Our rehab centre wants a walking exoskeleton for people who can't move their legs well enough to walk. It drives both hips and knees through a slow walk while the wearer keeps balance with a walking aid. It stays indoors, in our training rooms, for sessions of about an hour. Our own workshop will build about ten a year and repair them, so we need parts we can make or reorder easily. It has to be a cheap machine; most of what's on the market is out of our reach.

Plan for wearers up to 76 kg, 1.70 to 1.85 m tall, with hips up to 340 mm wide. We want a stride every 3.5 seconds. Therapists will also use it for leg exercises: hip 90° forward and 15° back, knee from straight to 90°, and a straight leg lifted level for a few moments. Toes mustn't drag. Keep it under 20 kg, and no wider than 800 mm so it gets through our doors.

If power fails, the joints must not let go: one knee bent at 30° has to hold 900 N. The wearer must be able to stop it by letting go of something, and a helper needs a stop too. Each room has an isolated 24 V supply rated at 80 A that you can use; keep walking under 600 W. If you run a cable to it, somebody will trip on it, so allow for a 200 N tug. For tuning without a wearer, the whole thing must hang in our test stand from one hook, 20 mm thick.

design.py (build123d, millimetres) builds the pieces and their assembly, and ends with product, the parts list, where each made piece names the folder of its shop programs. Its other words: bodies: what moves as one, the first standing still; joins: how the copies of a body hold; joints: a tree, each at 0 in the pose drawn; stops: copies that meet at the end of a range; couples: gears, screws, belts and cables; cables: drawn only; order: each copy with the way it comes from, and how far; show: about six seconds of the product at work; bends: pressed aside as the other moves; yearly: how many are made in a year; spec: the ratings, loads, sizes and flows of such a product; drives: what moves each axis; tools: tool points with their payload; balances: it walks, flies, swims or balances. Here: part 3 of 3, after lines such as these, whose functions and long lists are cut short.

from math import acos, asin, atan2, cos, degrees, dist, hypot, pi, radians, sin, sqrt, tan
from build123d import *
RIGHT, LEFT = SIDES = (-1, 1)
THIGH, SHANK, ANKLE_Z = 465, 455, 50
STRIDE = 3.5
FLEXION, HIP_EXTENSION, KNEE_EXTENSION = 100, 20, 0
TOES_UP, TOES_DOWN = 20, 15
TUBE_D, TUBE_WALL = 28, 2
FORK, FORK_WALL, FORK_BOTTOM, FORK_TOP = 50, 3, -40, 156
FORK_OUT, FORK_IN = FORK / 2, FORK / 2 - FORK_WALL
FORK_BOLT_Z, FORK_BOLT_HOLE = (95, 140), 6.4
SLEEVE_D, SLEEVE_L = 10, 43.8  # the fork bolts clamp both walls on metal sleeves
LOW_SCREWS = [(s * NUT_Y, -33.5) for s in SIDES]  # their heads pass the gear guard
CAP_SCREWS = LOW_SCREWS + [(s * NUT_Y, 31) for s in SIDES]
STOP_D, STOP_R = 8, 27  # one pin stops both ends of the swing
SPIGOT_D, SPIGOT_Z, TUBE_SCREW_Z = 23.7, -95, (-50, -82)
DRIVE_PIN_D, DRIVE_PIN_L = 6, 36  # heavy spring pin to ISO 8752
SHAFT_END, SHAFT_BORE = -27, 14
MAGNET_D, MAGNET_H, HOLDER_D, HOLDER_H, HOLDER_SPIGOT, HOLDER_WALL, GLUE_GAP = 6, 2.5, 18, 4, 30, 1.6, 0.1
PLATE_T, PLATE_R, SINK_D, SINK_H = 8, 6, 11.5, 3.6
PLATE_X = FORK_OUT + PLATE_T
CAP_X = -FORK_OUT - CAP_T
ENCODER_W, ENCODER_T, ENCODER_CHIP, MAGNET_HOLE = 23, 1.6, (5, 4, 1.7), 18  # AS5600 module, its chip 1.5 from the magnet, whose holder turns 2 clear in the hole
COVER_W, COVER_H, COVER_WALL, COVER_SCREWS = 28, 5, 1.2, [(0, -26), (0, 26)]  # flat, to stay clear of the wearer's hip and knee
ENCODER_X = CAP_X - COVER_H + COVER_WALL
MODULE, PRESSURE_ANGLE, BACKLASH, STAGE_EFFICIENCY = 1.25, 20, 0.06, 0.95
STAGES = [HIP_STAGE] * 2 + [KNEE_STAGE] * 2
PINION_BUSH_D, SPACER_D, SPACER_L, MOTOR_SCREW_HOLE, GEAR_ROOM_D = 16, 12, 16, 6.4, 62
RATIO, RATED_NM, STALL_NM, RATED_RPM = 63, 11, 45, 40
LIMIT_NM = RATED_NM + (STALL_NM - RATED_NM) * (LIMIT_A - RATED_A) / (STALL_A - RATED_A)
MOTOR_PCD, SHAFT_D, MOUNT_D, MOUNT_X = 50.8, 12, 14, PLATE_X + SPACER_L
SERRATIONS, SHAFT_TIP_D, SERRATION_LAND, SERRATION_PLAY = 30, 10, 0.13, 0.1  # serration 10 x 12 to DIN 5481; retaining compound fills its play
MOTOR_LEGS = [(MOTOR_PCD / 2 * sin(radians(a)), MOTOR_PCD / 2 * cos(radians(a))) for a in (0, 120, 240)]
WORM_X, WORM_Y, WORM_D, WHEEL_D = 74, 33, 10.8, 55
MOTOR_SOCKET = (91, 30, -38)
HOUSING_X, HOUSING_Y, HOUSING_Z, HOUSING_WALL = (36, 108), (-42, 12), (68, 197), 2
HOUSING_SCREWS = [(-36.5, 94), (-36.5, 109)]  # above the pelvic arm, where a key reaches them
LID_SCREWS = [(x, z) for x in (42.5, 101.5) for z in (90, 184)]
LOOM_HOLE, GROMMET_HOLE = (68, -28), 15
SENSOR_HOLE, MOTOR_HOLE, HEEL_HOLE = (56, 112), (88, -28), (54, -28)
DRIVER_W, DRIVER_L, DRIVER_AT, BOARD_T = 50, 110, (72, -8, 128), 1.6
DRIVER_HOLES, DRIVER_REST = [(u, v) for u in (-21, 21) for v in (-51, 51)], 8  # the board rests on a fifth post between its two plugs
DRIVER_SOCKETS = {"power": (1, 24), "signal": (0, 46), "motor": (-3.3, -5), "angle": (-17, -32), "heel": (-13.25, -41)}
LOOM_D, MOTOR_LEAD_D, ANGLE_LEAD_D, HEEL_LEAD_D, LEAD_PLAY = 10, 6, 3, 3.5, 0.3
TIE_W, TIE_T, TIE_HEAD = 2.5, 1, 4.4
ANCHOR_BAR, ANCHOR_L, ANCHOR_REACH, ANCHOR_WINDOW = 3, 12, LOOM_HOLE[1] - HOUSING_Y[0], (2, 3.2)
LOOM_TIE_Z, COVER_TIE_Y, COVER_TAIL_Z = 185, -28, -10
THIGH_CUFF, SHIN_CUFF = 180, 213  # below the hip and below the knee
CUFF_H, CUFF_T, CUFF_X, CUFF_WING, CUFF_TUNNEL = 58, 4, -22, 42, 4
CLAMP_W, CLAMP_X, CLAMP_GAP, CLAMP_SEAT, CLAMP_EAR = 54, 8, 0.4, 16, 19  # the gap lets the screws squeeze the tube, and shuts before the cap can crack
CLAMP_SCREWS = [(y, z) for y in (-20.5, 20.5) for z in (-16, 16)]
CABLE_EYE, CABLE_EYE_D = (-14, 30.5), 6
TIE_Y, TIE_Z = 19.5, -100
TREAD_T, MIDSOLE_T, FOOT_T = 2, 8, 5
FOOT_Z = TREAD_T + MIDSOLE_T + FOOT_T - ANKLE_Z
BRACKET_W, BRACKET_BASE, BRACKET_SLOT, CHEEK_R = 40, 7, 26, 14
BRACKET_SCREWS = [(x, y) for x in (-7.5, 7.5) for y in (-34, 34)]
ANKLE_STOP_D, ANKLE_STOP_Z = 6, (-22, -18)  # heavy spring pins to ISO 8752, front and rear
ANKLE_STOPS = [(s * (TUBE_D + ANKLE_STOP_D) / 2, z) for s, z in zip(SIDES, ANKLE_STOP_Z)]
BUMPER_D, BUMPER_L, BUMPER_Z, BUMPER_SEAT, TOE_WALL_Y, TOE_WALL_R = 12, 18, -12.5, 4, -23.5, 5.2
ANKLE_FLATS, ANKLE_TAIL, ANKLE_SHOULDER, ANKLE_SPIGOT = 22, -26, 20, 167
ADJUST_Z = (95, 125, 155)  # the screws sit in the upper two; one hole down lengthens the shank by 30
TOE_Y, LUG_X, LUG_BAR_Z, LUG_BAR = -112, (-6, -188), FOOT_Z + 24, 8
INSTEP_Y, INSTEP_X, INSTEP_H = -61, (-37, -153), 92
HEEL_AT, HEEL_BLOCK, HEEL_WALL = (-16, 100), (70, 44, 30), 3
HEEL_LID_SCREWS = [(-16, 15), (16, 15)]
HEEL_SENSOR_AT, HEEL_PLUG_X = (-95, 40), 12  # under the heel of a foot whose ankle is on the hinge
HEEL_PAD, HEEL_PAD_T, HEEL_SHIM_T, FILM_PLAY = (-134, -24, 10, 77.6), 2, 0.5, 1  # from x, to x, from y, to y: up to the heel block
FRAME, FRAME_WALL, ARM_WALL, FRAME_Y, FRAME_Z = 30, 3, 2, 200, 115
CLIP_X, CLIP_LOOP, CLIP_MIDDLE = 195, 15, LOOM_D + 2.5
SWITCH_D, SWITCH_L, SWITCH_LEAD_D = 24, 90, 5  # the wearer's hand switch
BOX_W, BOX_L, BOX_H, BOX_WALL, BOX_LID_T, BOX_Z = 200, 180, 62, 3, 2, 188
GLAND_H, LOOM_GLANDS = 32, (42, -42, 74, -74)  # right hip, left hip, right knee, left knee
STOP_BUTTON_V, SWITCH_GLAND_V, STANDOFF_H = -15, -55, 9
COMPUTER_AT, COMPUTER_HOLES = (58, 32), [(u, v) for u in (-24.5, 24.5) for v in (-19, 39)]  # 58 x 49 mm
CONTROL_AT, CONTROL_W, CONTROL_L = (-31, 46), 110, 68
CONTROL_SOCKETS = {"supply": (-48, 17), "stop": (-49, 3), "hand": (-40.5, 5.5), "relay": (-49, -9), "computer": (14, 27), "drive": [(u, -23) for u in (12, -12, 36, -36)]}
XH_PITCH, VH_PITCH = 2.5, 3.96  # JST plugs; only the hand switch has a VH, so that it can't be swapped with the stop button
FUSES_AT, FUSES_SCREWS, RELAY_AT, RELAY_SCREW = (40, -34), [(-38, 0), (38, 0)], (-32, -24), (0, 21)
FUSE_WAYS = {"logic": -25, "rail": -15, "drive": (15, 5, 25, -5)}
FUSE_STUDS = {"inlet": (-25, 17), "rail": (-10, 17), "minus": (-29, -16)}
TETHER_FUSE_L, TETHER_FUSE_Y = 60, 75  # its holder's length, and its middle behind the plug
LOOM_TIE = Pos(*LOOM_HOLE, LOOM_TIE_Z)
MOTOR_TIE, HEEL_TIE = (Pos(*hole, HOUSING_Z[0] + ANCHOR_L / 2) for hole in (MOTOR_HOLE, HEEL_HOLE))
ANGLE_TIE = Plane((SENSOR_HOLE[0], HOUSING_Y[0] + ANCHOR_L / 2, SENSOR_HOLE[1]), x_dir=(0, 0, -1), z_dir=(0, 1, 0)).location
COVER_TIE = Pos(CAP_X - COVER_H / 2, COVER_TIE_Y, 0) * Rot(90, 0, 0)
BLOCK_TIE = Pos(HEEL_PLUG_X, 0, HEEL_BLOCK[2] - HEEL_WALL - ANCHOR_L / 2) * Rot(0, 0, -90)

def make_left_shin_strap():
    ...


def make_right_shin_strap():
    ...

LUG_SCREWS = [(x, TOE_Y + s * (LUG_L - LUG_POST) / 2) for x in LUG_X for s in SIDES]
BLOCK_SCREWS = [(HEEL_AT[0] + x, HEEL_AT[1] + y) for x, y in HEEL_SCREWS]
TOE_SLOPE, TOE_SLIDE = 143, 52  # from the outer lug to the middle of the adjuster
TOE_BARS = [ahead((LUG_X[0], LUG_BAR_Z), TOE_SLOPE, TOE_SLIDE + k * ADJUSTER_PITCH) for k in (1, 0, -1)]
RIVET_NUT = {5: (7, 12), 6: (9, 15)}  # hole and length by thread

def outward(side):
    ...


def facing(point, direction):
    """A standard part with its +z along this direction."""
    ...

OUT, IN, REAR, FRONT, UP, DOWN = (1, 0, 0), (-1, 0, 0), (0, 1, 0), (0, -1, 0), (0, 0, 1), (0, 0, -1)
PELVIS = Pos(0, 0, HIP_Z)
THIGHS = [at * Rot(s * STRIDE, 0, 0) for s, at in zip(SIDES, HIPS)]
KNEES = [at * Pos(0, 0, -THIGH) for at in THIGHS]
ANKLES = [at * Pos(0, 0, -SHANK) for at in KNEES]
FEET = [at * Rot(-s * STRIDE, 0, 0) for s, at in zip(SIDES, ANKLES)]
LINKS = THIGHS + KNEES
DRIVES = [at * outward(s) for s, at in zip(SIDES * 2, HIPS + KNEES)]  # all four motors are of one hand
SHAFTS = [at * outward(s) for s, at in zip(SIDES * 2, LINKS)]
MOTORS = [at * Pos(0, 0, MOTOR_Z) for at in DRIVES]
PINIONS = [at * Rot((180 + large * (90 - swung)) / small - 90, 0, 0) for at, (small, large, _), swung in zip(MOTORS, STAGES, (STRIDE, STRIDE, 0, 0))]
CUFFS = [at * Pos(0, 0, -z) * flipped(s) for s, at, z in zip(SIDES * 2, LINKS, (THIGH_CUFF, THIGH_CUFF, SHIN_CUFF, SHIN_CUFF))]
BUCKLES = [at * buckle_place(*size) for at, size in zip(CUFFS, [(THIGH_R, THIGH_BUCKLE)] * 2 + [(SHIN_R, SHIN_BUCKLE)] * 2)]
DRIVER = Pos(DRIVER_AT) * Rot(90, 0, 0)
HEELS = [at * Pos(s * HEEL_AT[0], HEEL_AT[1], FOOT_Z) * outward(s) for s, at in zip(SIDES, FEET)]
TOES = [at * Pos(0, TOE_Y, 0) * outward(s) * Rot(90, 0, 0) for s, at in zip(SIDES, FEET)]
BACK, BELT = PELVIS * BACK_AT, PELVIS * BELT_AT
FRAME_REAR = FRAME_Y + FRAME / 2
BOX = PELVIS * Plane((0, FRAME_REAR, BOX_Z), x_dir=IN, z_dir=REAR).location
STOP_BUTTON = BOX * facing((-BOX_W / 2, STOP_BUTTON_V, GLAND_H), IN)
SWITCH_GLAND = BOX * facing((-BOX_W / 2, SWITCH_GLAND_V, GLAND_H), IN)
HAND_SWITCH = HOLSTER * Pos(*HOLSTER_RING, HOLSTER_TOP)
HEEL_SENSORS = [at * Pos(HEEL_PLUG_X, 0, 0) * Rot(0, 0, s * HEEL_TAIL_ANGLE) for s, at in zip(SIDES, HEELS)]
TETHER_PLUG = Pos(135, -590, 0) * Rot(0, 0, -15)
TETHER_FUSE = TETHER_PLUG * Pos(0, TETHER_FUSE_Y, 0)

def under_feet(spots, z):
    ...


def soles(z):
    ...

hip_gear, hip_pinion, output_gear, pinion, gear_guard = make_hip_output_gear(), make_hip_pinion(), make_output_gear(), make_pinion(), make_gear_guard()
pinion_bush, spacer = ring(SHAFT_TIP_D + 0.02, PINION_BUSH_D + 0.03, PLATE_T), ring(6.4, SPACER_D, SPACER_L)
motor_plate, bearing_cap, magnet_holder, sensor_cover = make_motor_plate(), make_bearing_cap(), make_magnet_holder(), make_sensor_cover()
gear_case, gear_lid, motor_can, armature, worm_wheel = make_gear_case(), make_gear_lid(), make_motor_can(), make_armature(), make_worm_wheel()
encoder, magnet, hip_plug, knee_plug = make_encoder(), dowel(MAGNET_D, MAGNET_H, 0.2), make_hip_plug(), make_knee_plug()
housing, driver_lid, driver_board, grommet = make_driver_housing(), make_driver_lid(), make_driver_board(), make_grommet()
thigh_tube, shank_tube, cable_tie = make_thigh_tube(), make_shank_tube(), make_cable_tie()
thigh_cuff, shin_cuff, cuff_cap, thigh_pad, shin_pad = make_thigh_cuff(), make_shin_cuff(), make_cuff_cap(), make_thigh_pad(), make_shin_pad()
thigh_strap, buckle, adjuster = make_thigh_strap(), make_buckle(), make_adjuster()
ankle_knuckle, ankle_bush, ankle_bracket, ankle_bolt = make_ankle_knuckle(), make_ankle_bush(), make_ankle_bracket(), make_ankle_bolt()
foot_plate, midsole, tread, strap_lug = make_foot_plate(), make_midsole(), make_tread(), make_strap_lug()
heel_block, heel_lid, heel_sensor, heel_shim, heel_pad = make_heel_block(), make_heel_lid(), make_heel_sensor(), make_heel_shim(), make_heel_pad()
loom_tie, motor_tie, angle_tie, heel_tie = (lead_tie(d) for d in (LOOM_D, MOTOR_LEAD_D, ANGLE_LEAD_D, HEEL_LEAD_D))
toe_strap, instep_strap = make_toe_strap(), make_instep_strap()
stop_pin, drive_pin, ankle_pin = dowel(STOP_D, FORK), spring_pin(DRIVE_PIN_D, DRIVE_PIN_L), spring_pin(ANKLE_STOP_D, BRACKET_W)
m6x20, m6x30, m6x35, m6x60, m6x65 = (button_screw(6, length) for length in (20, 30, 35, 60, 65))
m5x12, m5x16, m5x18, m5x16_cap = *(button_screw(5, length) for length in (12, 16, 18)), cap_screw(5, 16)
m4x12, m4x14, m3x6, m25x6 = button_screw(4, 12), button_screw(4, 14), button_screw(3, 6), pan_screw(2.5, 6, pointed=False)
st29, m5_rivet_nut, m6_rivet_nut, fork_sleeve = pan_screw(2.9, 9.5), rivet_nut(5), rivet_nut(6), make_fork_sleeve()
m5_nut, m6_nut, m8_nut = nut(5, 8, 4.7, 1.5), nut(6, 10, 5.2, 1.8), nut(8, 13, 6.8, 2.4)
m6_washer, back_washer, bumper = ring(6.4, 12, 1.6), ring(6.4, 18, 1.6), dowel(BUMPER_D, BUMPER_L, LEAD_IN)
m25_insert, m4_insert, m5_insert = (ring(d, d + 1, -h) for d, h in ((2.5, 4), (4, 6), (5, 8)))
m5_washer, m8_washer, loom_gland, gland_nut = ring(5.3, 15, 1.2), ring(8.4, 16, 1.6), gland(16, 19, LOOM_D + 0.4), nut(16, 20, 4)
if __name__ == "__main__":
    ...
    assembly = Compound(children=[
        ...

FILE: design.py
        *[at * motor_can for at in MOTORS],  # Motor can
        *[at * armature for at in MOTORS],  # Armature
        *[at * worm_wheel for at in PINIONS],  # Worm wheel
        *[at * hip_pinion for at in PINIONS[:2]],  # Hip pinion
        *[at * pinion for at in PINIONS[2:]],  # Pinion
        *[at * facing((FORK_OUT, 0, 0), OUT) * pinion_bush for at in MOTORS],  # Pinion bush
        *[at * gear_guard for at in DRIVES],  # Gear guard
        *[at * facing((FORK_OUT + SINK_H, y, z), IN) * m6x30 for at in MOTORS for y, z in MOTOR_LEGS],  # Motor screw, thread lock
        *[at * facing((PLATE_X, y, z), OUT) * m5x18 for at in DRIVES for y, z in LOW_SCREWS],  # Plate screw
        *[at * Pos(FORK_IN, y, z) * Rot(0, -90, 0) * m5_nut for at in DRIVES for y, z in LOW_SCREWS],  # Plate nut
        *[at * facing((-SLEEVE_L / 2, 0, z), OUT) * fork_sleeve for at in DRIVES for z in FORK_BOLT_Z],  # Fork sleeve
        *[at * facing((-FORK_OUT, 0, z), IN) * m6_washer for at in DRIVES for z in FORK_BOLT_Z],  # Fork washer
        *[at * facing((-FORK_OUT - 1.6, 0, z), IN) * m6x60 for at in DRIVES for z in FORK_BOLT_Z],  # Fork bolt, thread lock
        *[at * bearing_cap for at in DRIVES],  # Bearing cap
        *[at * facing((CAP_X, y, z), IN) * m5x16 for at in DRIVES for y, z in CAP_SCREWS],  # Cap screw
        *[at * Pos(-FORK_IN, y, z) * Rot(0, 90, 0) * m5_nut for at in DRIVES for y, z in CAP_SCREWS],  # Cap nut
        *[at * encoder for at in DRIVES],  # Angle encoder
        *[at * Plane((SHAFT_END, 0, 0), x_dir=REAR, z_dir=IN).location * magnet_holder for at in SHAFTS],  # Magnet holder
        *[at * facing((SHAFT_END - HOLDER_H, 0, 0), OUT) * magnet for at in SHAFTS],  # Encoder magnet
        *[at * sensor_cover for at in DRIVES],  # Sensor cover
        *[at * facing((CAP_X - 2.5, y, z), IN) * m3x6 for at in DRIVES for y, z in COVER_SCREWS],  # Cover screw, nylon patch
        *[at * housing for at in MOTORS],  # Driver housing
        *[at * facing((PLATE_X, y, z), IN) * m4_insert for at in MOTORS for y, z in HOUSING_SCREWS],  # Housing insert
        *[at * facing((FORK_OUT, y, z), IN) * m4x14 for at in MOTORS for y, z in HOUSING_SCREWS],  # Housing screw, nylon patch
        *[at * DRIVER * driver_board for at in MOTORS],  # Driver board
        *[at * DRIVER * Pos(u, v, BOARD_T) * st29 for at in MOTORS for u, v in DRIVER_HOLES],  # Driver board screw
        *[at * driver_lid for at in MOTORS],  # Driver lid
        *[at * facing((x, HOUSING_Y[0] - HOUSING_WALL, z), FRONT) * st29 for at in MOTORS for x, z in LID_SCREWS],  # Driver lid screw
        *[at * Pos(*LOOM_HOLE, HOUSING_Z[1]) * grommet for at in MOTORS],  # Grommet
        *[at * LOOM_TIE * loom_tie for at in MOTORS],  # Loom tie
        *[at * MOTOR_TIE * motor_tie for at in MOTORS],  # Motor lead tie
        *[at * angle_tie for motor, drive in zip(MOTORS, DRIVES) for at in (motor * ANGLE_TIE, drive * COVER_TIE)],  # Angle lead tie
        *[at * heel_tie for motor, heel in zip(MOTORS[2:], HEELS) for at in (motor * HEEL_TIE, heel * BLOCK_TIE)],  # Heel lead tie
        *[at * thigh_tube for at in THIGHS],  # Thigh tube
        *[at * shank_tube for at in KNEES],  # Shank tube
        *[at * facing((0, TUBE_D / 2, z), REAR) * m6x20 for at in LINKS for z in TUBE_SCREW_Z],  # Tube screw, thread lock
        *[at * Pos(0, 0, TIE_Z) * cable_tie for at in THIGHS],  # Cable tie
        *[at * thigh_cuff for at in CUFFS[:2]],  # Thigh cuff
        *[at * shin_cuff for at in CUFFS[2:]],  # Shin cuff
        *[at * cuff_cap for at in CUFFS],  # Cuff cap
        *[at * facing((CLAMP_X, y, z), OUT) * m5_insert for at in CUFFS for y, z in CLAMP_SCREWS],  # Cuff insert
        *[at * facing((CLAMP_SEAT, y, z), OUT) * m5x16 for at in CUFFS for y, z in CLAMP_SCREWS],  # Cuff screw, nylon patch
        *[at * facing((0, s * CLAMP_W / 2, 0), (0, s, 0)) * m6_washer for at in CUFFS for s in SIDES],  # Cuff washer
        *[at * facing((0, -CLAMP_W / 2 - 1.6, 0), FRONT) * m6x65 for at in CUFFS],  # Cuff bolt
        *[at * facing((0, CLAMP_W / 2 + 1.6, 0), REAR) * m6_nut for at in CUFFS],  # Cuff nut
        *[at * thigh_pad for at in CUFFS[:2]],  # Thigh pad
        *[at * shin_pad for at in CUFFS[2:]],  # Shin pad
        *[at * thigh_strap for at in CUFFS[:2]],  # Thigh strap
        CUFFS[2] * make_right_shin_strap(),  # Right shin strap-1
        CUFFS[3] * make_left_shin_strap(),  # Left shin strap-1
        *[at * buckle for at in BUCKLES],  # Cuff buckle
        *[at * ankle_knuckle for at in ANKLES],  # Ankle knuckle
        *[at * outward(s) * facing((TUBE_D / 2, 0, z), OUT) * m6x20 for s, at in zip(SIDES, ANKLES) for z in ADJUST_Z[1:]],  # Length screw, thread lock
        *[at * facing((k * ANKLE_FLATS / 2, 0, 0), (k, 0, 0)) * ankle_bush for at in ANKLES for k in SIDES],  # Ankle bush
        *[at * ankle_bracket for at in FEET],  # Ankle bracket
        *[at * facing((-BRACKET_W / 2, y, z), OUT) * ankle_pin for at in FEET for y, z in ANKLE_STOPS],  # Ankle stop pin
        *[at * facing((0, TOE_WALL_Y - BUMPER_SEAT, BUMPER_Z), REAR) * bumper for at in FEET],  # Toe lift bumper

        *[at * outward(s) * facing((-BRACKET_W / 2, 0, 0), IN) * ankle_bolt for s, at in zip(SIDES, FEET)],  # Ankle bolt
        *[at * outward(s) * facing((BRACKET_W / 2 + 0.2, 0, 0), OUT) * m8_washer for s, at in zip(SIDES, FEET)],  # Ankle washer
        *[at * outward(s) * facing((BRACKET_W / 2 + 1.8, 0, 0), OUT) * m8_nut for s, at in zip(SIDES, FEET)],  # Ankle nut
        *[at * foot_plate for at in soles(FOOT_Z - FOOT_T / 2)],  # Foot plate
        *[at * midsole for at in soles(FOOT_Z - FOOT_T - MIDSOLE_T / 2)],  # Midsole
        *[at * tread for at in soles(TREAD_T / 2 - ANKLE_Z)],  # Tread
        *[at * m5x12 for at in under_feet(BRACKET_SCREWS, FOOT_Z - FOOT_T)],  # Bracket screw, thread lock
        *[at * Pos(s * x, TOE_Y, FOOT_Z) * strap_lug for s, at in zip(SIDES, FEET) for x in LUG_X],  # Strap lug
        *[at * m4_insert for at in under_feet(LUG_SCREWS + BLOCK_SCREWS, FOOT_Z)],  # Foot insert
        *[at * m4x12 for at in under_feet(LUG_SCREWS + BLOCK_SCREWS, FOOT_Z - FOOT_T)],  # Foot screw, nylon patch
        *[at * heel_block for at in HEELS],  # Heel block
        *[at * heel_lid for at in HEELS],  # Heel lid
        *[at * facing((HEEL_BLOCK[0] / 2 + HEEL_WALL, y, z), OUT) * st29 for at in HEELS for y, z in HEEL_LID_SCREWS],  # Heel lid screw
        *[at * heel_sensor for at in HEEL_SENSORS],  # Heel sensor
        *[at * heel_shim for at in soles(FOOT_Z + HEEL_SHIM_T / 2)],  # Heel shim
        *[at * heel_pad for at in soles(FOOT_Z + HEEL_SHIM_T + HEEL_PAD_T / 2)],  # Heel pad
        *[at * toe_strap for at in TOES],  # Toe strap
        *[at * Pos(TOE_BARS[1]) * Rot(0, 0, TOE_SLOPE) * adjuster for at in TOES],  # Toe adjuster
        *[at * Pos(0, INSTEP_Y, 0) * outward(s) * Rot(90, 0, 0) * instep_strap for s, at in zip(SIDES, FEET)],  # Instep strap
    ])


# ---- The product
def copy(name, i=0):
    return f"{name}-{i + 1}"


def copies(name, count, i=0):
    """The i-th set of so many copies."""
    return [copy(name, count * i + k) for k in range(count)]


def point(at, p=(0, 0, 0)):
    return [round(v, 3) for v in (at * Pos(p)).position]


def way(at, direction):
    return [round(v, 6) for v in (at * Pos(direction)).position - at.position]


def made(material, finish, *names, **more):
    return {n: {"folder": n.lower().replace(" ", "_"), "material": material, "finish": finish, **more} for n in names}


def bought(what, *names, **more):
    return {n: {"bought": what, **more} for n in names}


def thread(male, d, pitch, a, b):
    return {"male": male, "d": d, "pitch": pitch, "from": list(a), "to": list(b)}


ALU, GREY, BLACK, BLACK_WEB = "aluminium 6061-T6", "#666a73 plastic", "#1c1c1e plastic", "#19191c fabric"
GEARMOTOR = f"wiper motor 24 V 46 W, EMC suppressed, with thermal breaker and self-locking worm gearbox {RATIO}:1, {STALL_NM} N m stalled, serrated shaft {SHAFT_TIP_D} x {SHAFT_D}"
BEARING = "deep groove ball bearing 6004-2RS, 20 x 42 x 12"
PIECES = {
    **made(ALU, "aluminium", "Hip fork", "Knee fork", "Hip knuckle", "Knee knuckle", "Motor plate", "Bearing cap", "Shank tube", "Ankle knuckle"),
    **made(ALU, "black paint", "Rear bar", "Mitre plate", "Pelvic arm", "Hip flange", "Back post", "Eye plate", "Back plate", "Foot plate", "Ankle bracket"),
    **made("case-hardening steel 16MnCr5", "blackened steel", "Hip output gear", "Hip pinion", "Output gear", "Pinion"),
    **made("aluminium 7075-T6", "aluminium", "Thigh tube", "Fork sleeve"),
    **made("phosphor bronze", "bronze", "Ankle bush"),
    **made("ABS", GREY, "Driver housing", "Driver lid"),  # next to the warm motor can
    **made("PETG", GREY, "Gear guard", "Sensor cover", "Magnet holder", "Thigh cuff", "Shin cuff", "Cuff cap"),
    **made("PETG", BLACK, "Hip plug", "Knee plug", "Strap lug", "Heel block", "Heel lid", "Control box", "Control lid", "Switch holster"),
    **made("FR4", "green", "Driver board", "Control board"),
    # Polyester webbing; its stitching and the instep straps' hook and loop tape are not drawn
    **made("fabric", "#605f40 fabric", "Thigh strap", "Right shin strap", "Left shin strap"),
    **made("fabric", "#e8b410 fabric", "Front shoulder strap"),
    **made("fabric", BLACK_WEB, "Rear shoulder strap", "Belt", "Toe strap", "Instep strap"),
    **made("foam", "black foam", "Back pad", "Waist pad", "Thigh pad", "Shin pad", "Midsole"),  # closed-cell EVA
    **made("rubber", "black rubber", "Tread", "Heel pad"),
    **made("PET", BLACK, "Heel shim"),
    **bought(GEARMOTOR, "Gear case", finish="aluminium", material="aluminium A380", grams=210, threads=[thread(False, 6, 1, (MOUNT_X, y, z), (MOUNT_X + 14, y, z)) for y, z in MOTOR_LEGS]),
    **bought(GEARMOTOR, "Gear lid", finish=BLACK, material="PA6-GF30", grams=40),
    **bought(GEARMOTOR, "Motor can", finish="#232320 paint", material="steel DC01", grams=380),
    **bought(GEARMOTOR, "Armature", finish="steel", material="steel C45", grams=340),
    **bought(GEARMOTOR, "Worm wheel", finish="steel", material="steel C45", grams=80),
    **bought(f"oiled sintered bronze bush {SHAFT_TIP_D} x {PINION_BUSH_D} x {PLATE_T}", "Pinion bush", finish="bronze", material="phosphor bronze", grams=7),
    **bought(f"round spacer M6, {SPACER_D} x {SPACER_L}", "Tab spacer", finish="aluminium", material=ALU, grams=3.5),
    **bought("magnetic angle encoder module AS5600, 3.3 V, analogue output", "Angle encoder", finish="green", material="FR4", grams=2),
    **bought(f"MAGNET {MAGNET_D}x{MAGNET_H}", "Encoder magnet"),  # magnetised across its diameter
    **bought(BEARING, "Bearing outer ring", finish="steel", material="bearing steel 100Cr6", grams=45),
    **bought(BEARING, "Bearing inner ring", finish="steel", material="bearing steel 100Cr6", grams=24),
    **bought(f"hardened dowel pin {STOP_D} x {FORK}, ISO 8734, 60 HRC", "Stop pin", finish="steel", material="bearing steel 100Cr6", grams=19.5),
    **bought(f"heavy spring pin {DRIVE_PIN_D} x {DRIVE_PIN_L}, ISO 8752", "Drive pin", finish="blackened steel", material="spring steel", grams=5),
    **bought(f"heavy spring pin {ANKLE_STOP_D} x {BRACKET_W}, ISO 8752", "Ankle stop pin", finish="blackened steel", material="spring steel", grams=5.5),
    **bought(f"urethane rubber bumper {BUMPER_D} x {BUMPER_L}, 90 Shore A", "Toe lift bumper", finish="black rubber", material="rubber", grams=2.5),
    **bought("ISO7380 M6x30", "Motor screw, thread lock"),
    **bought("ISO7380 M6x35", "Tab screw, thread lock"),
    **bought("ISO7380 M6x65", "Cuff bolt"),
    **bought("ISO7380 M6x60", "Fork bolt, thread lock"),
    **bought("ISO7380 M6x20", "Tube screw, thread lock", "Length screw, thread lock", "Back screw, thread lock"),
    **bought("ISO7380 M5x12", "Bracket screw, thread lock", "Belt screw", "Clip screw, nylon patch"),
    **bought("ISO7380 M5x18", "Plate screw"),
    **bought("ISO7380 M5x16", "Cap screw", "Box screw, nylon patch", "Cuff screw, nylon patch", "Holster screw, nylon patch"),
    **bought("ISO4762 M5x16", "Flange screw"),
    **bought("ISO7380 M4x14", "Housing screw, nylon patch"),
    **bought("ISO7380 M4x12", "Foot screw, nylon patch"),
    **bought("ISO7380 M3x6", "Cover screw, nylon patch"),
    **bought("ISO7045 M2.5x6", "Computer screw"),
    **bought("TAPPING 2.9x9.5", "Driver board screw", "Driver lid screw", "Heel lid screw", "Box lid screw", "Control board screw", "Power screw"),
    **bought("steel rivet nut M5, flush head", "Box rivet nut", "Clip rivet nut", "Holster rivet nut", finish="zinc steel", material="mild steel S235", grams=1.6, threads=[thread(False, 5, 0.8, (0, 0, -5), (0, 0, -RIVET_NUT[5][1]))]),
    **bought("steel rivet nut M6, flush head", "Back rivet nut", finish="zinc steel", material="mild steel S235", grams=3.6, threads=[thread(False, 6, 1, (0, 0, -6), (0, 0, -RIVET_NUT[6][1]))]),
    **bought("ISO7040 M5", "Flange nut", "Belt nut", "Plate nut", "Cap nut"),
    **bought("ISO7040 M6", "Cuff nut"),
    **bought("ISO7089 M6", "Fork washer", "Cuff washer"),
    **bought("large washer M6, ISO 7093", "Back washer", finish="zinc steel", material="mild steel S235", grams=2.8),
    **bought("ISO7040 M8", "Ankle nut"),
    **bought("ISO7089 M8", "Ankle washer"),
    **bought("large washer M5, ISO 7093", "Belt washer", "Box washer", finish="zinc steel", material="mild steel S235", grams=1.5),
    **bought("INSERT M2.5x4", "Computer insert"),
    **bought("INSERT M4x6", "Housing insert", "Foot insert"),
    **bought("INSERT M5x8", "Cuff insert"),
    **bought("shoulder screw 10 x 40 M8, ISO 7379", "Ankle bolt", finish="blackened steel", material="alloy steel 42CrMo4", grams=39, threads=[thread(True, 8, 1.25, (0, 0, -BRACKET_W - 0.2), (0, 0, -BRACKET_W - 13))]),
    **bought("GLAND M12", "Switch gland", finish=BLACK),
    **bought("gland lock nut M12x1.5", "Switch gland nut", finish=BLACK, material="PA6", grams=0.7, threads=[thread(False, 12, 1.5, (0, 0, 0), (0, 0, 4))]),
    **bought("GLAND M16", "Loom gland", finish=BLACK),
    **bought("gland lock nut M16x1.5", "Loom gland nut", finish=BLACK, material="PA6", grams=1, threads=[thread(False, 16, 1.5, (0, 0, 0), (0, 0, 4))]),
    **bought("cable gland M25x1.5", "Tether gland", finish=BLACK, material="PA6", grams=20, threads=[thread(True, 25, 1.5, (0, 0, 0), (0, 0, -8))]),
    **bought("gland lock nut M25x1.5", "Tether gland nut", finish=BLACK, material="PA6", grams=2, threads=[thread(False, 25, 1.5, (0, 0, 0), (0, 0, 4))]),
    **bought(f"slit rubber grommet {LOOM_D} x {GROMMET_HOLE}", "Grommet", finish="black rubber", material="rubber", grams=1),
    **bought("nylon P-clip", "Cable clip", finish=BLACK, material="PA6", grams=1.5),
    **bought("cable tie 4.8 mm", "Cable tie", finish=BLACK, material="PA6", grams=1, flexible=True),
    **bought(f"cable tie {TIE_W} mm", "Loom tie", "Motor lead tie", "Angle lead tie", "Heel lead tie", finish=BLACK, material="PA6", grams=0.2, flexible=True),
    **bought("ribbed tube insert 30 x 30", "Post cap", finish=BLACK, material="LDPE", grams=5),
    **bought("quick-release cam buckle for 45 mm webbing", "Cuff buckle", finish="#b4b6b8 plastic", material="acetal (POM)", grams=26),
    **bought("quick-release cam buckle for 45 mm webbing, black", "Belt buckle", finish=BLACK, material="acetal (POM)", grams=26),
    **bought("toothed three-bar slide for 45 mm webbing", "Shoulder adjuster", "Toe adjuster", finish="zinc steel", material="mild steel S235", grams=25),
    **bought("force-sensing resistor 18 mm, self-adhesive, with plug", "Heel sensor", finish=BLACK, material="PET", grams=2),
    **bought("Raspberry Pi 3 single-board computer 5 V 4 W", "Computer", finish="green", material="FR4", grams=45),
    **bought("mini blade fuse block, six ways on a split plus bus, with minus bus, 32 V 100 A; fuses 4 x 15 A, 2 A and 1 A", "Fuse block", finish=BLACK, material="PA6", grams=95),
    **bought("power relay 24 V coil, 80 A contact", "Motor relay", finish=BLACK, material="PA6", grams=40),
    **bought("emergency stop button 22 mm, latching, 1 NC 24 V 5 A", "Emergency stop button", finish="red plastic", material="PA6", grams=45, threads=[thread(True, 22, 1, (0, 0, 0), (0, 0, -12))]),
    **bought("three-position hold-to-run hand switch, 24 V 2 A, with strap and coiled lead", "Hand switch", finish=BLACK, material="PA6", grams=55),
    **bought("panel nut M22x1", "Button nut", finish=BLACK, material="PA6", grams=2, threads=[thread(False, 22, 1, (0, 0, 0), (0, 0, 5))]),
    **bought("keyed power plug, two poles of 80 A", "Tether plug", finish="grey plastic", material="PC", grams=45),
    **bought("in-line fuse holder with MIDI fuse, 32 V 40 A", "Tether fuse", finish=BLACK, material="PA6", grams=35),
}

HANDS = ("right", "left")
AXES = [f"{hand} {joint}" for joint in ("hip", "knee") for hand in HANDS]
UPPER = ["pelvis", "pelvis", "right thigh", "left thigh"]
LOWER = ["right thigh", "left thigh", "right shank", "left shank"]
FOOT = ["right foot", "left foot"]
MOTOR_PARTS = ("Gear case", "Gear lid", "Motor can", "Armature", "Worm wheel")


def by_joint(hip, knee, i):
    return copy(hip, i) if i < 2 else copy(knee, i - 2)


def cuff_strap(i):
    return ("Thigh strap-1", "Thigh strap-2", "Right shin strap-1", "Left shin strap-1")[i]


def lid_ties(i):
    return [copy("Loom tie", i), copy("Motor lead tie", i), copy("Angle lead tie", 2 * i)] + ([copy("Heel lead tie", 2 * (i - 2))] if i > 1 else [])


def cover_tie(i):
    return copy("Angle lead tie", 2 * i + 1)


def block_tie(i):
    return copy("Heel lead tie", 2 * i + 1)


def sets(i, counts):
    return [c for name, count in counts.items() for c in copies(name, count, i)]


def put(names, at=Location(), direction=UP, travel=30):
    return {"put": [names] if isinstance(names, str) else names, "from": way(at, direction), "travel": travel}


def first(name):
    return {"put": [name]}


def threaded(name):
    return {"put": [name], "in_place": "threaded"}


def group(name, *steps):
    return {"group": name, "steps": list(steps)}


BODIES = {name: [] for name in ["pelvis", *LOWER, *FOOT]}
JOINS, JOINTS, STOPS, COUPLES, DRIVEN = [], [], [], [], []
for i, (axis, drive, motor) in enumerate(zip(AXES, DRIVES, MOTORS)):
    fork_copy, knuckle_copy = by_joint("Hip fork", "Knee fork", i), by_joint("Hip knuckle", "Knee knuckle", i)
    tube_copy, cuff_copy = by_joint("Thigh tube", "Shank tube", i), by_joint("Thigh cuff", "Shin cuff", i)
    gear_copy, pinion_copy, stage = by_joint("Hip output gear", "Output gear", i), by_joint("Hip pinion", "Pinion", i), STAGES[i][1] / STAGES[i][0]
    BODIES[UPPER[i]] += [fork_copy, by_joint("Hip plug", "Knee plug", i), *lid_ties(i), cover_tie(i), *sets(i, {
        "Stop pin": 1, "Bearing outer ring": 2, "Motor plate": 1, "Gear case": 1, "Gear lid": 1, "Motor can": 1, "Motor screw, thread lock": 3, "Pinion bush": 1, "Gear guard": 1, "Plate screw": 2, "Plate nut": 2,
        "Fork sleeve": 2, "Fork washer": 2, "Fork bolt, thread lock": 2, "Bearing cap": 1, "Cap screw": 4, "Cap nut": 4, "Angle encoder": 1, "Sensor cover": 1, "Cover screw, nylon patch": 2, "Driver housing": 1, "Housing insert": 2,
        "Housing screw, nylon patch": 2, "Driver board": 1, "Driver board screw": 4, "Driver lid": 1, "Driver lid screw": 4, "Grommet": 1})]
    BODIES[LOWER[i]] += [knuckle_copy, gear_copy, tube_copy, cuff_copy, by_joint("Thigh pad", "Shin pad", i), cuff_strap(i), *sets(i, {
        "Drive pin": 1, "Bearing inner ring": 2, "Magnet holder": 1, "Encoder magnet": 1, "Tube screw, thread lock": 2,
        "Cuff cap": 1, "Cuff insert": 4, "Cuff screw, nylon patch": 4, "Cuff bolt": 1, "Cuff washer": 2, "Cuff nut": 1, "Cuff buckle": 1})]
    BODIES[f"{axis} pinion"] = [copy("Worm wheel", i), pinion_copy]
    BODIES[f"{axis} rotor"] = [copy("Armature", i)]
    JOINS += [
        [copy("Bearing outer ring", 2 * i), copy("Motor plate", i), "press"], [copy("Bearing outer ring", 2 * i + 1), copy("Bearing cap", i), "press"],
        [copy("Bearing inner ring", 2 * i), gear_copy, "press"], [copy("Pinion bush", i), copy("Motor plate", i), "press"],
        [copy("Drive pin", i), knuckle_copy, "press"], [copy("Drive pin", i), gear_copy, "press"], [pinion_copy, copy("Worm wheel", i), "glue"],
        *[[tie, copy("Driver lid", i), "tie"] for tie in lid_ties(i)], [cover_tie(i), copy("Sensor cover", i), "tie"],
        [copy("Magnet holder", i), gear_copy, "glue"], [copy("Encoder magnet", i), copy("Magnet holder", i), "glue"], [copy("Angle encoder", i), copy("Sensor cover", i), "glue"],
        *[[insert, copy("Driver housing", i), "press"] for insert in copies("Housing insert", 2, i)],
        *[[insert, cuff_copy, "press"] for insert in copies("Cuff insert", 4, i)],
        [by_joint("Thigh pad", "Shin pad", i), cuff_copy, "glue"], [cuff_strap(i), cuff_copy, "tie"], [copy("Cuff buckle", i), cuff_strap(i), "sew"]]
    lean = SIDES[i] * STRIDE if i < 2 else 0
    swing = [lean - (HIP_EXTENSION if i < 2 else KNEE_EXTENSION), lean + FLEXION]
    JOINTS += [
        {"name": axis, "type": "hinge", "on": UPPER[i], "moves": LOWER[i], "at": point(drive), "axis": IN if i < 2 else OUT, "range": swing},
        {"name": f"{axis} pinion", "type": "hinge", "on": UPPER[i], "moves": f"{axis} pinion", "at": point(motor), "axis": IN if i < 2 else OUT},
        {"name": f"{axis} rotor", "type": "hinge", "on": UPPER[i], "moves": f"{axis} rotor", "at": point(motor, (WORM_X, WORM_Y, 0)), "axis": way(drive, UP)}]
    STOPS += [{"joint": axis, "at": end, "between": [knuckle_copy, copy("Stop pin", i)]} for end in swing]
    COUPLES += [
        {"follows": f"{axis} pinion", "drive": axis, "ratio": -stage, "between": [pinion_copy, gear_copy]},
        {"follows": f"{axis} rotor", "drive": f"{axis} pinion", "ratio": RATIO * SIDES[i % 2] * (-1 if i < 2 else 1), "between": [copy("Armature", i), copy("Worm wheel", i)], "unit": True}]
    DRIVEN += [{"joint": axis, "by": [copy("Motor can", i), copy("Armature", i)], "speed": int(6 * RATED_RPM / stage),
                "rated": round(RATED_NM * stage * STAGE_EFFICIENCY, 1), "peak": int(LIMIT_NM * stage * STAGE_EFFICIENCY)}]

for i, (side, hand) in enumerate(zip(SIDES, HANDS)):
    BODIES[LOWER[i]] += [copy("Cable tie", i)]
    BODIES[LOWER[i + 2]] += sets(i, {"Ankle knuckle": 1, "Length screw, thread lock": 2, "Ankle bush": 2})
    BODIES[FOOT[i]] += [block_tie(i)] + sets(i, {
        "Foot plate": 1, "Ankle bracket": 1, "Ankle stop pin": 2, "Toe lift bumper": 1, "Ankle bolt": 1, "Ankle washer": 1, "Ankle nut": 1, "Midsole": 1, "Tread": 1, "Bracket screw, thread lock": 4, "Strap lug": 2, "Foot insert": 6,
        "Foot screw, nylon patch": 6, "Heel block": 1, "Heel lid": 1, "Heel lid screw": 2, "Heel sensor": 1, "Heel shim": 1, "Heel pad": 1, "Toe strap": 1, "Toe adjuster": 1, "Instep strap": 1})
    outer_lug, inner_lug = copies("Strap lug", 2, i)
    JOINS += [
        [copy("Cable tie", i), copy("Thigh tube", i), "tie"],
        *[[bush, copy("Ankle knuckle", i), "press"] for bush in copies("Ankle bush", 2, i)], *[[pin, copy("Ankle bracket", i), "press"] for pin in copies("Ankle stop pin", 2, i)],
        [copy("Toe lift bumper", i), copy("Ankle bracket", i), "glue"],
        *[[insert, host, "press"] for insert, host in zip(copies("Foot insert", 6, i), [outer_lug] * 2 + [inner_lug] * 2 + [copy("Heel block", i)] * 2)],
        [copy("Midsole", i), copy("Foot plate", i), "glue"], [copy("Tread", i), copy("Midsole", i), "glue"], [copy("Heel sensor", i), copy("Foot plate", i), "glue"],
        [copy("Heel shim", i), copy("Foot plate", i), "glue"], [copy("Heel pad", i), copy("Heel shim", i), "glue"], [block_tie(i), copy("Heel block", i), "tie"],
        [copy("Toe strap", i), inner_lug, "tie"], [copy("Toe strap", i), outer_lug, "tie"], [copy("Toe strap", i), copy("Toe adjuster", i), "tie"],
        [copy("Instep strap", i), copy("Foot plate", i), "tie"],
        [copy("Mitre plate", i), "Rear bar-1", "weld"], [copy("Pelvic arm", i), copy("Mitre plate", i), "weld"], [copy("Hip flange", i), copy("Pelvic arm", i), "weld"],  # TIG
        [copy("Rear shoulder strap", i), "Back plate-1", "tie"], [copy("Rear shoulder strap", i), copy("Shoulder adjuster", i), "tie"],
        [copy("Front shoulder strap", i), copy("Shoulder adjuster", i), "tie"], [copy("Front shoulder strap", i), "Belt-1", "tie"]]
    swing = [-TOES_DOWN - side * STRIDE, TOES_UP - side * STRIDE]
    JOINTS += [{"name": f"{hand} ankle", "type": "hinge", "on": LOWER[i + 2], "moves": FOOT[i], "at": point(ANKLES[i]), "axis": IN, "range": swing, "holds_by": "load", "lifted": True}]  # the wearer's foot moves it
    STOPS += [{"joint": f"{hand} ankle", "at": end, "between": [copy("Ankle knuckle", i), pin]} for end, pin in zip(swing, copies("Ankle stop pin", 2, i))]
JOINS += [
    ["Back post-1", "Rear bar-1", "weld"], ["Eye plate-1", "Back post-1", "weld"],  # TIG
    ["Post cap-1", "Back post-1", "press"], ["Back pad-1", "Back plate-1", "glue"],
    ["Waist pad-1", "Belt-1", "glue"], ["Belt buckle-1", "Belt-1", "sew"], *[[insert, "Control box-1", "press"] for insert in copies("Computer insert", 4)],
    *[[n, "Rear bar-1", "crimp"] for n in copies("Box rivet nut", 2) + copies("Clip rivet nut", 2)], *[[n, "Back post-1", "crimp"] for n in ["Box rivet nut-3", *copies("Back rivet nut", 3)]],
    ["Holster rivet nut-1", "Pelvic arm-2", "crimp"], ["Hand switch-1", "Switch holster-1", "rests"]]


def module_steps(i):
    """One joint module, built on the bench; a knee takes its thigh tube with it."""
    at, shaft, name = DRIVES[i], SHAFTS[i], AXES[i]
    rings = [[copy("Bearing outer ring", 2 * i + k), copy("Bearing inner ring", 2 * i + k)] for k in (0, 1)]
    cap_nuts = copies("Cap nut", 4, i)
    plug = [first(copy("Hip plug", i)), put(copies("Flange nut", 4, i), direction=REAR, travel=12)] if i < 2 else [first(copy("Knee plug", i - 2)), put(copy("Thigh tube", i - 2), at, UP, 100)]
    return [
        first(by_joint("Hip fork", "Knee fork", i)),
        put(by_joint("Hip knuckle", "Knee knuckle", i), at, DOWN, 95),
        put(copy("Stop pin", i), at, OUT, 55),
        group(f"{name} gearmotor", {"put": [copy(n, i) for n in MOTOR_PARTS]}, put(by_joint("Hip pinion", "Pinion", i), at, IN, 25), put(copy("Gear guard", i), at, IN, 30)),
        group(f"{name} drive", first(copy("Motor plate", i)), put(rings[0], at, IN, 12), put(copy("Pinion bush", i), at, OUT, 25), put(by_joint("Hip output gear", "Output gear", i), at, OUT, 80),
              put(f"@{name} gearmotor", at, OUT, 30), put(copies("Motor screw, thread lock", 3, i), at, IN, 35)),
        put(f"@{name} drive", at, OUT, 60), put(copies("Plate nut", 2, i), at, DOWN, 20), put(copies("Plate screw", 2, i), at, OUT, 80), put(copy("Drive pin", i), shaft, FRONT, 70),
        put(copy("Magnet holder", i), at, IN, 35), put(copy("Encoder magnet", i), at, IN, 10), group(f"{name} cap", first(copy("Bearing cap", i)), put(rings[1], at, OUT, 15)),
        put(f"@{name} cap", at, IN, 20), put(cap_nuts[:2], at, DOWN, 20), put(cap_nuts[2:], at, UP, 135), put(copies("Cap screw", 4, i), at, IN, 25),
        group(f"{name} sensor", first(copy("Sensor cover", i)), put(copy("Angle encoder", i), at, OUT, 10), threaded(cover_tie(i))), put(f"@{name} sensor", at, IN, 15), put(copies("Cover screw, nylon patch", 2, i), at, IN, 20),
        group(f"{name} plug", *plug, put(copies("Fork sleeve", 2, i), at, IN, 50)), put(f"@{name} plug", at, UP, 90), put(copies("Fork washer", 2, i), at, IN, 5), put(copies("Fork bolt, thread lock", 2, i), at, IN, 80),
        group(f"{name} driver", first(copy("Driver housing", i)), put(copies("Housing insert", 2, i), at, IN, 10),
              put(copy("Driver board", i), at, FRONT, 45), put(copies("Driver board screw", 4, i), at, FRONT, 50)),
        put(f"@{name} driver", at, UP, 110), put(copies("Housing screw, nylon patch", 2, i), at, IN, 75), put(copy("Grommet", i), at, FRONT, 30),
        group(f"{name} lid", first(copy("Driver lid", i)), *[threaded(tie) for tie in lid_ties(i)]), put(f"@{name} lid", at, FRONT, 50), put(copies("Driver lid screw", 4, i), at, FRONT, 15)]


def cuff_steps(i):
    at, name = CUFFS[i], f"{LOWER[i]} cuff"
    return [
        group(name, first(by_joint("Thigh cuff", "Shin cuff", i)), put(copies("Cuff insert", 4, i), at, OUT, 12), put(by_joint("Thigh pad", "Shin pad", i), at, IN, 30)),
        put(f"@{name}", at, IN, 30), put(copy("Cuff washer", 2 * i), at, FRONT, 5), put(copy("Cuff bolt", i), at, FRONT, 70), put(copy("Cuff washer", 2 * i + 1), at, REAR, 15), put(copy("Cuff nut", i), at, REAR, 15),
        put(copy("Cuff cap", i), at, OUT, 25), put(copies("Cuff screw, nylon patch", 4, i), at, OUT, 35)]


def leg_steps(i):
    hand, thigh, knee, foot, out = HANDS[i], THIGHS[i], KNEES[i], FEET[i], outward(SIDES[i])
    inserts = copies("Foot insert", 6, i)
    fittings = [*[[first(lug)] for lug in copies("Strap lug", 2, i)], [first(copy("Heel block", i)), threaded(block_tie(i))]]
    return [
        group(f"{hand} hip", *module_steps(i)), put(f"@{hand} hip", out, OUT, 80), put(copies("Flange screw", 4, i), direction=REAR, travel=25),
        group(f"{hand} knee", *module_steps(i + 2)), put(f"@{hand} knee", thigh, DOWN, 70), put(copies("Tube screw, thread lock", 2, i), thigh, REAR, 40),
        put(copy("Shank tube", i), knee, DOWN, 70), put(copies("Tube screw, thread lock", 2, i + 2), knee, REAR, 40), *cuff_steps(i), *cuff_steps(i + 2),
        group(f"{hand} foot", first(copy("Foot plate", i)), put(copy("Heel sensor", i)), put(copy("Heel shim", i)), put(copy("Heel pad", i)),
              group(f"{hand} bracket", first(copy("Ankle bracket", i)), put(copy("Toe lift bumper", i), direction=REAR, travel=75), put(copies("Ankle stop pin", 2, i), out, OUT, 45)), put(f"@{hand} bracket"), put(copies("Bracket screw, thread lock", 4, i), direction=DOWN),
              *[step for k, fitting in enumerate(fittings) for step in (group(f"{hand} fitting {k + 1}", *fitting, put(inserts[2 * k:2 * k + 2], direction=DOWN, travel=10)), put(f"@{hand} fitting {k + 1}"))],
              put(copies("Foot screw, nylon patch", 6, i), direction=DOWN), put(copy("Heel lid", i), out, OUT, 10), put(copies("Heel lid screw", 2, i), out, OUT, 15),
              group(f"{hand} ankle", first(copy("Ankle knuckle", i)), *[put(bush, direction=d, travel=15) for bush, d in zip(copies("Ankle bush", 2, i), (IN, OUT))]), put(f"@{hand} ankle", knee, UP, 50),
              put(copy("Ankle bolt", i), out, IN, 60), put(copy("Ankle washer", i), out, OUT, 18), put(copy("Ankle nut", i), out, OUT, 18),
              threaded(copy("Instep strap", i)), put(copy("Midsole", i), direction=DOWN), put(copy("Tread", i), direction=DOWN)),
        put(f"@{hand} foot", knee, DOWN, 160), put(copies("Length screw, thread lock", 2, i), out, OUT, 30)]


def strap_steps(i):
    return [
        threaded(copy("Cable tie", i)), *[step for k in (i, i + 2) for step in (threaded(cuff_strap(k)), {"put": [copy("Cuff buckle", k)], "along": cuff_strap(k)})],
        threaded(copy("Toe strap", i)), {"put": [copy("Toe adjuster", i)], "along": copy("Toe strap", i)},
        threaded(copy("Rear shoulder strap", i)), {"put": [copy("Shoulder adjuster", i)], "along": copy("Rear shoulder strap", i)},
        threaded(copy("Front shoulder strap", i))]


ORDER = [
    group("back frame", first("Rear bar-1"), put(copies("Mitre plate", 2), direction=FRONT), put(copies("Pelvic arm", 2), direction=FRONT), put(copies("Hip flange", 2), direction=FRONT),
          put("Back post-1"), put("Eye plate-1", direction=REAR)),
    first("@back frame"), put("Post cap-1", travel=90), put(copies("Back rivet nut", 3), direction=FRONT), put("Holster rivet nut-1", direction=OUT), put(copies("Box rivet nut", 3) + copies("Clip rivet nut", 2), direction=REAR),
    group("back", first("Back plate-1"), put("Belt-1", BELT, FRONT, 30), put(copies("Belt washer", 2), BELT, FRONT, 10), put(copies("Belt screw", 2), BELT, FRONT, 20), put(copies("Belt nut", 2), BELT, REAR, 15),
          put("Waist pad-1", BELT, DOWN, 100), {"put": ["Belt buckle-1"], "along": "Belt-1"}, put("Back pad-1", direction=FRONT)),
    put("Tab spacer-1", direction=FRONT), put("@back", direction=FRONT), put(copies("Back washer", 3), direction=FRONT), put([*copies("Back screw, thread lock", 2), "Tab screw, thread lock-1"], direction=FRONT, travel=50),
    *leg_steps(0), *leg_steps(1),
    group("box", first("Control box-1"), put(copies("Computer insert", 4), BOX, UP, 65)), put("@box", BOX, UP, 20), put(copies("Box washer", 3), BOX, UP, 65), put(copies("Box screw, nylon patch", 3), BOX, UP, 80),
    put([*copies("Loom gland", 4), "Tether gland-1"], BOX, FRONT, 15), put([*copies("Loom gland nut", 4), "Tether gland nut-1"], BOX, REAR, 10),
    put("Emergency stop button-1", STOP_BUTTON, UP, 40), put("Button nut-1", STOP_BUTTON, DOWN, 35), put("Switch gland-1", SWITCH_GLAND, UP, 15), put("Switch gland nut-1", SWITCH_GLAND, DOWN, 10),
    put(["Control board-1", "Computer-1", "Fuse block-1", "Motor relay-1"], BOX, UP, 60), put([*copies("Control board screw", 4), *copies("Computer screw", 4), *copies("Power screw", 3)], BOX, UP, 65),
    put("Control lid-1", BOX, UP, 10), put(copies("Box lid screw", 4), BOX, UP, 15), put(copies("Cable clip", 2), direction=REAR), put(copies("Clip screw, nylon patch", 2), direction=REAR),
    put("Switch holster-1", direction=OUT, travel=15), put("Holster screw, nylon patch-1", direction=OUT, travel=20), put("Hand switch-1", travel=95),
    *strap_steps(0), *strap_steps(1), put(["Tether plug-1", "Tether fuse-1"])]


def cable(d, *legs, finish="black rubber"):
    """legs: (body, frame, points); a point of six numbers has its own direction."""
    spots = [(body, point(at, p[:3]), way(at, p[3:]) if p[3:] else None) for body, at, points in legs for p in points]
    through = []
    for k, (body, here, direction) in enumerate(spots):
        before, after = (Vector(spots[j][1]) for j in (max(k - 1, 0), min(k + 1, len(spots) - 1)))
        chords = [v.normalized() for v in (Vector(here) - before, after - Vector(here)) if v.length]
        through.append([body, here, direction or [round(v, 3) for v in sum(chords, Vector()).normalized()]])
    return {"d": d, "finish": finish, "through": through}


def driver_socket(name, height=BOARD_T + 2):
    return tuple(point(DRIVER, (*DRIVER_SOCKETS[name], height)))


def control_socket(u, v, pole=0, pitch=XH_PITCH):
    return (CONTROL_AT[0] + u, CONTROL_AT[1] + v + pole * pitch / 2, STANDOFF_H + BOARD_T + 2)


LOOM_END = (*LOOM_HOLE, LOOM_TIE_Z - TIE_W)  # where its signal cores branch off


def loom(i):
    """From the fuse block through gland and clip to a driver. A knee's loom hangs behind the hip in a loop of 430, of which full flexion takes 400."""
    s, u, (x, y), top = SIDES[i % 2], LOOM_GLANDS[i], LOOM_HOLE, HOUSING_Z[1]
    clip_y, clip_z = FRAME_REAR + CLIP_MIDDLE + SIDES[i // 2] * (LOOM_D + 0.6) / 2, FRAME_Z - CLIP_LOOP
    fuse = FUSES_AT[0] + FUSE_WAYS["drive"][i]
    box = [(fuse, FUSES_AT[1] - 20, 20), (u, -82, GLAND_H, *FRONT), (u, -117, GLAND_H, *FRONT)]
    frame = [(s * (abs(u) + 44), (234, 258)[i // 2], 26, s, 0, 0), (s * (CLIP_X - 8), clip_y, clip_z, s, 0, 0), (s * (CLIP_X + 8), clip_y, clip_z, s, 0, 0)]
    end = (UPPER[i], MOTORS[i], [(x, y, top + 4, *DOWN), (*LOOM_END, *DOWN), driver_socket("power")])
    if i == 0:
        return cable(LOOM_D, ("pelvis", BOX, box), ("pelvis", PELVIS, frame + [(-260, 221, 116), (-288, 170, 168), (-298, 122, 248), (-295, 70, 283, *FRONT)]), end)
    if i == 1:
        return cable(LOOM_D, ("pelvis", BOX, box), ("pelvis", PELVIS, frame + [(260, 221, 112), (318, 140, 141), (352, 35, 172), (376, -18, 238), (335, -28, 283, *IN)]), end)
    slack = [(s * 248, 234, 56, *DOWN), (s * 240, 218, -58), (s * 228, 140, -92)]
    thigh = [(0, 62, -56, *FRONT), (0, TIE_Y, TIE_Z, *DOWN)] + ([(-15, 34, -145), (-48, 36, -180)] if s == RIGHT else [(20, 26, -140), (52, 4, -168)])
    return cable(LOOM_D, ("pelvis", BOX, box), ("pelvis", PELVIS, frame + slack), (UPPER[i], THIGHS[i - 2], thigh), end)


def motor_lead(i):
    (x, y), (sx, sy, sz), floor = MOTOR_HOLE, MOTOR_SOCKET, HOUSING_Z[0]
    return cable(MOTOR_LEAD_D, (UPPER[i], MOTORS[i], [driver_socket("motor"), (x, y, floor + ANCHOR_L, *DOWN), (x, y, floor - 6, *DOWN), (92, -48, 15), (92, -44, -28), (91, -15, -56), (sx, sy - 16, sz - 22, *REAR), (sx, sy, sz, *UP)]))


def angle_lead(i):
    """Across the fork to the encoder; at the right hip it passes over the pelvic arm."""
    (x, z), pads = SENSOR_HOLE, ENCODER_X + ENCODER_T
    across = [(25, -54, 112), (-15, -46, 108), (-34, -30, 70)] if i == 0 else [(35, -56, 98), (5, -38, 66), (-27, -33, 42)]
    return cable(
        ANGLE_LEAD_D, (UPPER[i], MOTORS[i], [driver_socket("angle"), (x, HOUSING_Y[0] + ANCHOR_L, z, *FRONT), (x, -46, z, *FRONT), *across]),
        (UPPER[i], DRIVES[i], [(-30, -44, 14), (*point(COVER_TIE, (0, 0, TIE_W)), *REAR), (pads, -ENCODER_W / 2, 0, *REAR)]))


def heel_lead(i):
    """Up the shank to its driver, with a loop for the whole swing of the ankle and one for the knee's."""
    s, (x, y), floor = SIDES[i], HEEL_HOLE, HOUSING_Z[0]
    eye = (s * CABLE_EYE[0], CABLE_EYE[1])
    slack = [(0, 78, -412, *FRONT), (0, 40, -430, *FRONT), (0, 20, -410, *UP)]  # it lasts for the long shank too
    loop = [(-6, 34, -140), (-34, 50, -105)] if s == RIGHT else [(6, 34, -140), (42, 22, -120), (56, -30, -122), (54, -62, -80)]
    return cable(
        HEEL_LEAD_D, (FOOT[i], HEELS[i], [(HEEL_PLUG_X, 0, 6, *UP), (HEEL_PLUG_X, 0, HEEL_BLOCK[2] + 2, *UP)]),
        (LOWER[i + 2], KNEES[i], [*slack, (0, 26, -345), (*eye, -SHIN_CUFF - 32, *UP), (*eye, -SHIN_CUFF + 32, *UP), *loop]),
        (UPPER[i + 2], MOTORS[i + 2], [(50, -54, -60), (52, -52, 5), (x, y, floor - 10, *UP), (x, y, floor + ANCHOR_L - TIE_W, *UP), driver_socket("heel")]))


def in_box(d, finish, *points):
    return cable(d, ("pelvis", BOX, points), finish=finish)


def on_fuses(u, v, height=18):
    return (FUSES_AT[0] + u, FUSES_AT[1] + v, STANDOFF_H + height)


RELAY_TOP, TETHER_END = STANDOFF_H + 34, (0, -80, GLAND_H)
RELAY_IN, RELAY_OUT = ((RELAY_AT[0], RELAY_AT[1] + 9 * s, RELAY_TOP) for s in SIDES)
SWITCH_END = (12 - BOX_W / 2, SWITCH_GLAND_V, GLAND_H)
# Supply rails
#   24 V, 80 A: isolated floor supply -> tether plug -> tether fuse (40 A) -> tether, 2 x 6 mm2 -> motor relay and fuse block. Walking draws under 600 W, four motors at their limit under 52 A for half a second
#   24 V motor rail: motor relay (80 A) -> fuse block (4 x 15 A) -> one loom a joint (2 x 2.5 mm2 and eight shielded cores) -> driver board
#   Its tap: fuse block (1 A) -> orange lead, 0.5 mm2 -> control board, which precharges the rail through 47 Ohm and measures it
#   24 V logic, 0.5 A: ahead of the relay -> fuse block (2 A) -> 0.75 mm2 -> control board -> 5 V, 2 A -> computer, and 3.3 V for converters and sensors
#   Ground: the fuse block's minus bus is the star point of tether, control board and drivers; a driver stands 0.09 V above it at most
# Motors, 5 A rated: each by its motor lead from the H-bridge of its driver board (four MOSFETs of 120 A), whose shunt in the motor's line limits the current to 13 A at any duty
# Angle encoders: angle lead -> driver board -> loom -> one channel of a 16-bit converter on the control board; the motor currents likewise, all against the loom's signal ground
# Heel sensors: heel lead -> knee driver board -> loom -> a converter channel each
# Stop button (for a helper) and hand switch (for the wearer): in series with the relay coil. Either cuts all four drives and leaves the logic on
# A latch on the control board drops the relay and disables the bridges, without the computer, when that loop opens, the program stops for 50 ms, a knee draws over 8.2 A (42 N m),
#   or a hip over 11.8 A (78 N m) or for some ten seconds over 8.2 A (53 N m); a blocked knee trips it after 0.2 s, a blocked hip after 0.5 s
CABLES = [
    cable(14, ("pelvis", BOX, [(*TETHER_END, *FRONT), (0, -130, GLAND_H, *FRONT)]),
          ("pelvis", Location(), [(110, 290, 920), (300, 315, 720), (368, 255, 440), (375, 185, 258), (385, 125, 147), (388, 25, 40), (318, -150, 8), (205, -350, 7)]), ("pelvis", TETHER_FUSE, [(0, TETHER_FUSE_L / 2, 8, *FRONT)])),
    cable(14, ("pelvis", TETHER_FUSE, [(0, -TETHER_FUSE_L / 2, 8, *FRONT)]), ("pelvis", TETHER_PLUG, [(0, 0, 8, *FRONT)])),
    in_box(4.5, "red rubber", (*TETHER_END, *REAR), (-20, -55, 48), RELAY_IN),
    in_box(4.5, "black rubber", (*TETHER_END, *REAR), (6, -62, 38), on_fuses(*FUSE_STUDS["minus"], 22)),
    in_box(4.5, "red rubber", RELAY_IN, (-8, -28, 48), on_fuses(*FUSE_STUDS["inlet"], 22)),
    in_box(4.5, "red rubber", RELAY_OUT, (-6, -8, 46), (18, -8, 42), on_fuses(*FUSE_STUDS["rail"], 22)),
    in_box(2, "red rubber", (*on_fuses(FUSE_WAYS["logic"], -9), *UP), (-10, -42, 55), (-54, -15, 54), (-72, 22, 45), (*control_socket(*CONTROL_SOCKETS["supply"], 2), *DOWN)),

    in_box(2, "black rubber", (*on_fuses(-20, FUSE_STUDS["minus"][1]), *UP), (8, -36, 56), (-16, 4, 56), (-66, 30, 46), (*control_socket(*CONTROL_SOCKETS["supply"], -2), *DOWN)),
    *[in_box(1.6, "yellow rubber", (34 - BOX_W / 2, STOP_BUTTON_V + 4 * s, GLAND_H, *OUT), (-56 - 2 * s, 2, 36), (-68, 38 + s, 38), (*control_socket(*CONTROL_SOCKETS["stop"], s), *DOWN)) for s in SIDES],
    *[in_box(1.6, "blue rubber", (RELAY_AT[0] - 8.6 * s, RELAY_AT[1], RELAY_TOP), (-40 - 8 * s, 5, 51), (-70, 30 + s, 42), (*control_socket(*CONTROL_SOCKETS["relay"], s + 1), *DOWN)) for s in SIDES],
    in_box(1.6, "orange rubber", (*on_fuses(FUSE_WAYS["rail"], -9), *UP), (20, -26, 54), (-6, 4, 52), (-40, 14, 46), (-70, 27, 38), (*control_socket(*CONTROL_SOCKETS["relay"], -2), *DOWN)),
    # The hand switch's lead stretches to 1.2 m; its coils are left out
    cable(SWITCH_LEAD_D, ("pelvis", BOX, [(*SWITCH_END, *IN), (-26 - BOX_W / 2, SWITCH_GLAND_V, GLAND_H, *IN)]), ("pelvis", PELVIS, [(225, 262, 118), (282, 215, 40), (276, 145, -2)]), ("pelvis", HAND_SWITCH, [(0, 0, -SWITCH_L, *UP)])),
    *[in_box(1.8, "yellow rubber", (*SWITCH_END, *OUT), (-74 + 2 * s, -38, 48), (-74 + 2 * s, 20, 50), (*control_socket(*CONTROL_SOCKETS["hand"], s, VH_PITCH), *DOWN)) for s in SIDES],
    # Ribbon to the computer, drawn as its supply, its return and its signal cores
    *[in_box(1, finish, (*control_socket(CONTROL_SOCKETS["computer"][0] + 3 * k, CONTROL_SOCKETS["computer"][1]), *UP), (5 + 2 * k, 60 + 2 * k, 40), (COMPUTER_AT[0] - 24.5, COMPUTER_AT[1] + 10 + 3 * k, STANDOFF_H + 10, *DOWN))
      for k, finish in enumerate(("red rubber", "black rubber", "grey rubber"))],
    *[in_box(4, "grey rubber", (u, -82, GLAND_H, *REAR), (0.75 * u, -45, 54), (CONTROL_AT[0] + socket[0], 0, 48), (*control_socket(*socket), *DOWN)) for u, socket in zip(LOOM_GLANDS, CONTROL_SOCKETS["drive"])],
    *[loom(i) for i in range(4)],
    *[cable(4, (UPPER[i], MOTORS[i], [(*LOOM_END, *DOWN), (*driver_socket("signal"), *REAR)]), finish="grey rubber") for i in range(4)],
    *[motor_lead(i) for i in range(4)], *[angle_lead(i) for i in range(4)], *[heel_lead(i) for i in range(2)]]

# One stride in six phases: hip flexion, knee flexion and toes up, from the straight leg
GAIT = [(24, 4, 0), (10, 12, 2), (-4, 4, 8), (-16, 14, 10), (2, 62, -8), (26, 48, 2)]


def phase(k):
    move = {}
    for side, hand in zip(SIDES, HANDS):
        hip, knee, ankle = GAIT[(k + 3 * (side == LEFT)) % 6]
        move |= {f"{hand} hip": hip + side * STRIDE, f"{hand} knee": knee, f"{hand} ankle": ankle - side * STRIDE}
    return {"move": move, "seconds": 0.55}


product = {
    "name": "Lower limb walking exoskeleton",
    "yearly": 10,
    "pieces": PIECES,
    "bodies": BODIES,
    "joins": JOINS,
    "joints": JOINTS,
    "stops": STOPS,
    "couples": COUPLES,
    "bends": [[copy("Toe lift bumper", i), copy("Ankle knuckle", i)] for i in (0, 1)],
    "drives": DRIVEN,
    # The legs of a wearer of 76 kg: thigh, shank and foot
    "tools": [{"on": on, "at": point(at, p), "payload_kg": kg} for i in (0, 1) for on, at, p, kg in (
        (copy("Thigh cuff", i), CUFFS[i], (CUFF_X - CUFF_T, 0, 0), 8.0), (copy("Shin cuff", i), CUFFS[i + 2], (CUFF_X - CUFF_T, 0, 0), 3.6), (copy("Foot plate", i), FEET[i], (-SIDES[i] * 95, -30, FOOT_Z), 1.1))],
    "balances": True,  # it walks, but the wearer keeps the balance with a walking aid
    "cables": CABLES,
    "order": ORDER,
    "show": [*[phase(k) for k in range(12)], {"move": dict.fromkeys(phase(0)["move"], 0), "seconds": 0.6}],
    "spec": {"grams": 14800, "volts": 24, "watts": 600, "loads": [
        *[{"joint": drive["joint"], "newton_metres": drive["peak"]} for drive in DRIVEN[:2]],  # a hip stalled against a stop, for moments only
        *[{"joint": knee, "newton_metres": 107} for knee in AXES[2:]],  # 900 N on one locked knee, bent 30 degrees
        {"on": "Tether gland-1", "newtons": 200, "way": DOWN}]},  # a tug on the tether
}
